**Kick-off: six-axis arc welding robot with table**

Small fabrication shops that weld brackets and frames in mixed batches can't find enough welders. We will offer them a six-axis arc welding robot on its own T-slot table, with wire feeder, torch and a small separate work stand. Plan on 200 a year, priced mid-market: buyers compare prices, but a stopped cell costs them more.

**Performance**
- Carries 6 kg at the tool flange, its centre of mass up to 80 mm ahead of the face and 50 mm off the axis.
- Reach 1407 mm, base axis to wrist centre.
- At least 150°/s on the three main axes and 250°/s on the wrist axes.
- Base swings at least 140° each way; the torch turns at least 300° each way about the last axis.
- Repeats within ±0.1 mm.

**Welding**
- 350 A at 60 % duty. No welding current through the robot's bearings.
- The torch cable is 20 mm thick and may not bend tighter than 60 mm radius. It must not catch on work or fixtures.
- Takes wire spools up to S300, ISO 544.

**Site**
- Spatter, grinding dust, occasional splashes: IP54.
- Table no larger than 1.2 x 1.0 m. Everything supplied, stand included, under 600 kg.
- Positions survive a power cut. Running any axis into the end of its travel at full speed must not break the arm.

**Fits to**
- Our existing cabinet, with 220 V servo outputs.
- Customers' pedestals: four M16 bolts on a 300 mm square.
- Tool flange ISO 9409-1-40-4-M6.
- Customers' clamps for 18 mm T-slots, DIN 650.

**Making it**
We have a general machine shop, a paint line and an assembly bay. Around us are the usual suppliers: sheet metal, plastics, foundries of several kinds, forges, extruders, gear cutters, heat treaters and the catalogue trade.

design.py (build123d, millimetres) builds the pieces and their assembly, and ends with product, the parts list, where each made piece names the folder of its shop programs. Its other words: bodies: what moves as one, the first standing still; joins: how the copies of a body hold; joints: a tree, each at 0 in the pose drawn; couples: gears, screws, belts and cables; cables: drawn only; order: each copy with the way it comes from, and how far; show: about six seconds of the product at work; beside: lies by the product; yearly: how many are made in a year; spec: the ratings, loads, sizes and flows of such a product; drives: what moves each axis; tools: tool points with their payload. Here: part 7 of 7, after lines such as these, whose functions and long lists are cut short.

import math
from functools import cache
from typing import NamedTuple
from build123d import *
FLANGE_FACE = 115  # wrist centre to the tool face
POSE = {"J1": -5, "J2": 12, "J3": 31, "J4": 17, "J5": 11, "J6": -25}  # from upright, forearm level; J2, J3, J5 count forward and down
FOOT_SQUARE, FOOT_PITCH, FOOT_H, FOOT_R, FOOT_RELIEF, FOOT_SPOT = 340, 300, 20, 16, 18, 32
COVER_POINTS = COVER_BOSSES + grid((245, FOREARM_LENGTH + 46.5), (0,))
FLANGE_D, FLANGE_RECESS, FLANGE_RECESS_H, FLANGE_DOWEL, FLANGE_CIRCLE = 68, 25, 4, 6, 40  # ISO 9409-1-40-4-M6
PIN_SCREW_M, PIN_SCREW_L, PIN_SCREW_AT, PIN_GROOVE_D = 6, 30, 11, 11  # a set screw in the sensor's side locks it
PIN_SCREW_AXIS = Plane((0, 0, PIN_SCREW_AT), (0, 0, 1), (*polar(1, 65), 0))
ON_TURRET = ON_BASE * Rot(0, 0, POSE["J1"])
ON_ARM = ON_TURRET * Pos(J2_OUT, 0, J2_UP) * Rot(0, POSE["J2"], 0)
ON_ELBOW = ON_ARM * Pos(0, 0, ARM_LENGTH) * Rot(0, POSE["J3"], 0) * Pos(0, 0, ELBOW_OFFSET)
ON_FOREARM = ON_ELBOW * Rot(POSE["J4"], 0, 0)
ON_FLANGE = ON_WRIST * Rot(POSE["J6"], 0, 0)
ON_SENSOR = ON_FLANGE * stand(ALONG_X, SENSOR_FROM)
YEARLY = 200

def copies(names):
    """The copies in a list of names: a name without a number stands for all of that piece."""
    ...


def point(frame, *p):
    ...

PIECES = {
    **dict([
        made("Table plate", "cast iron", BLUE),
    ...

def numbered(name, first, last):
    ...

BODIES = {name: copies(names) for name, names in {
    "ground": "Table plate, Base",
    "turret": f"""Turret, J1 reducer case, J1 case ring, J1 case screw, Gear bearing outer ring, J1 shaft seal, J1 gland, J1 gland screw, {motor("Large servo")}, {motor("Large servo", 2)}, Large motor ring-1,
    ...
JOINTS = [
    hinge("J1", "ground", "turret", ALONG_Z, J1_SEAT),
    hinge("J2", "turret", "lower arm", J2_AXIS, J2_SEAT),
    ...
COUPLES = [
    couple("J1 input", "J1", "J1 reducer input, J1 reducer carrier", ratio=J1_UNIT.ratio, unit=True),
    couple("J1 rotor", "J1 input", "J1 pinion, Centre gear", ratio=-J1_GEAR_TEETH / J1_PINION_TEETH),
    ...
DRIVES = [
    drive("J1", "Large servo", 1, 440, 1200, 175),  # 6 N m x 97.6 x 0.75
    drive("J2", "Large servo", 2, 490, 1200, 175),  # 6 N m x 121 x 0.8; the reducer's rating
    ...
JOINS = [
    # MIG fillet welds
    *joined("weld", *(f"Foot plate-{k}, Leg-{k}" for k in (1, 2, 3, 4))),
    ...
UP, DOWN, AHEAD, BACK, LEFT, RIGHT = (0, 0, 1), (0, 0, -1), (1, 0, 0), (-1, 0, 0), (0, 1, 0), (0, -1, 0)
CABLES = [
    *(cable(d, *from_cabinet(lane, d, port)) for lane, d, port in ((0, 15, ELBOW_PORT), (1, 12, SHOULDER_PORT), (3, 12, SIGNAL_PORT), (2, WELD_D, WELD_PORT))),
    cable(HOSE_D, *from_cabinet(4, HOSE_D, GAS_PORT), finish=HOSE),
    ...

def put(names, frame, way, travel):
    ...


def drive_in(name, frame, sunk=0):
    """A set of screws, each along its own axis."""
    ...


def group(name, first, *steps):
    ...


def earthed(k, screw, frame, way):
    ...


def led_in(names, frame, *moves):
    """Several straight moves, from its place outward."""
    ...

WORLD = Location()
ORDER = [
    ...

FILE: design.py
    put("@J6 motor", ON_FOREARM, LEFT, 155),
    put(numbered("Plate washer", 9, 12), ON_FOREARM, LEFT, 10),
    drive_in("J6 plate screw", ON_FOREARM),
    put("J6 pulley", ON_FOREARM, LEFT, 22),
    {"put": copies("J5 belt, J6 belt"), "in_place": "threaded"},
    *(step for k, way in enumerate((RIGHT, LEFT)) for step in (
        *(led_in(f"{name}-{k + 1}", ON_FOREARM, (way, 6), (AHEAD, 30), (way, 20)) for name in ("Cover gasket", "Side cover")),
        put(", ".join(copies("Cover screw")[k * len(COVER_POINTS):(k + 1) * len(COVER_POINTS)]), ON_FOREARM, way, 16))),
    group("harness bracket", "Harness bracket", *earthed(3, "Bracket earth screw", ON_TURRET, LEFT)),
    put("@harness bracket", ON_TURRET, UP, 15),
    drive_in("Harness bracket screw", ON_TURRET),
    put("Bulkhead socket, Weld gland, Hose gland", ON_TURRET, RIGHT, 25),
    put("Bulkhead socket nut, Weld gland nut, Hose gland nut", ON_TURRET, LEFT, 18),
    put("Bulkhead connector", ON_TURRET, RIGHT, 20),
    put("Spool spindle, Conduit anchor, Spool hub", ON_TURRET, LEFT, 15),
    drive_in("Spindle screw", ON_TURRET),
    put("Spool, Wire coil", ON_TURRET, LEFT, 125),
    put("Spool nut", ON_TURRET, LEFT, 20),
    *(group(f"{end} carrier", f"Harness carrier-{k}", put(f"Conduit clip-{k}, Weld cable clip-{k}", ON_ARM, RIGHT, 10), put(numbered("Harness clip screw", 2 * k - 1, 2 * k), ON_ARM, RIGHT, 14))
      for k, end in ((1, "lower"), (2, "upper"))),
    led_in("@lower carrier", ON_ARM, (RIGHT, 4), (DOWN, 52), (RIGHT, 110)),
    led_in("@upper carrier", ON_ARM, (RIGHT, 4), (UP, 39), (RIGHT, 110)),
    drive_in("Harness carrier screw", ON_ARM),
    put("Hose clip", ON_ARM, RIGHT, 15),
    drive_in("Clip screw", ON_ARM),
    group("feeder", "Feeder bracket", *earthed(4, "Elbow earth screw-1", ON_ELBOW, UP), *earthed(6, "Elbow earth screw-2", ON_ELBOW, UP), put("Insulator", ON_ELBOW, UP, 10),
          drive_in("Insulator screw", ON_ELBOW), put("Wire feeder", ON_ELBOW, UP, 30), drive_in("Feeder screw", ON_ELBOW, 100), put("Pressure knob", ON_ELBOW, UP, 30),
          put("Junction box", ON_ELBOW, UP, 10), drive_in("Junction box screw", ON_ELBOW)),
    put("@feeder", ON_ELBOW, BACK, 80),
    drive_in("Feeder bracket screw", ON_ELBOW),
    put("Motor plug, Encoder plug", ON_ELBOW, LEFT, 14),
    put("Loop clamp", ON_ELBOW, UP, 10),
    put("Arm socket", ON_ELBOW, RIGHT, 30),
    drive_in("Loop clamp screw", ON_ELBOW),
    put("Arm plug", ON_ELBOW, RIGHT, 20),
    group("insulating flange", "Insulating flange", put("Dowel-2", ON_FLANGE, AHEAD, 12), put("Compression limiter", ON_FLANGE, AHEAD, 18), put("Sensor insert", ON_FLANGE, AHEAD, 12)),
    put("@insulating flange", ON_FLANGE, AHEAD, 12),
    drive_in("Insulating flange screw", ON_FLANGE, 8),
    put("Shock sensor", ON_FLANGE, AHEAD, 15),
    drive_in("Sensor screw", ON_FLANGE),
    put("Cable pin", ON_FLANGE, BACK, 160),
    put("Cable set screw", ON_SENSOR, PIN_SCREW_AXIS.z_dir, PIN_SCREW_L + 4),
    put("Torch collar, Swan neck, Gas nozzle, Contact tip", ON_FLANGE, AHEAD, 20),
    put("Pendant, Pendant screen, Stop button", WORLD, UP, 30),
    group("stand", "Stand plate-1", put("Stand column", WORLD, UP, 20), put("Stand plate-2", WORLD, UP, 20), put("Stand post", WORLD, UP, 20),
          put("Return lug", WORLD, UP, 10), put("Return washer", WORLD, UP, 10), drive_in("Return screw", WORLD)),
    put("@stand", WORLD, RIGHT, 100),
    put("Workpiece", WORLD, UP, 20),
]


def pose(*angles, **timing):
    return {"move": dict(zip([*POSE, "spool"], angles)), **timing}


product = {
    "name": "Six-axis arc welding robot, 6 kg, 1407 mm, on its T-slot table",
    "yearly": YEARLY,
    "pieces": PIECES,
    "bodies": BODIES,
    "joins": JOINS,
    "joints": JOINTS,
    "couples": COUPLES,
    "drives": DRIVES,
    "tools": [{"on": "Tool flange-1", "at": point(ON_FLANGE, FLANGE_FACE, 0, 0), "payload_kg": 6}],
    "cables": CABLES,
    "order": ORDER,
    "beside": copies("Stand plate, Stand column, Stand post, Workpiece"),
    "show": [
        pose(-3.6, -1.4, 13.6, 34.2, -24.5, 54.7, seconds=0.5),  # over the seam's start
        pose(-3.1, 4.6, 9.6, 35.6, -24.9, 58.1, seconds=0.3),
        pose(1.4, 3.9, 11.1, 36, -28.5, 56.9, -70, seconds=0.9, steady=True),  # the fillet weld
        pose(6, 3.7, 12.2, 36.3, -32, 55.3, -140, seconds=0.9, steady=True),
        pose(5.8, -5.9, 18.4, 34.8, -31.4, 48.6, seconds=0.3),
        pose(60, -25, -10, 110, 45, 190, seconds=1),  # up and aside, so that the work can be changed
        pose(-45, -15, -25, -75, 55, -100, seconds=1.4),  # across to where the nozzle is cleaned
        pose(0, 0, 0, 0, 0, 0, seconds=0.9),
    ],
    # IP54 holds for motors, plugs, the base's room, junction box and grease rooms; the J4 bore has wiper lips at its rear, and the lower arm and the cable guide's mouth are open where the cables pass
    "spec": {"grams": 510000, "volts": 220, "ip": 54, "mates": [["Base-1", f"holes {FOOT_PITCH}"], ["Tool flange-1", f"PCD {FLANGE_CIRCLE}"]]},
}
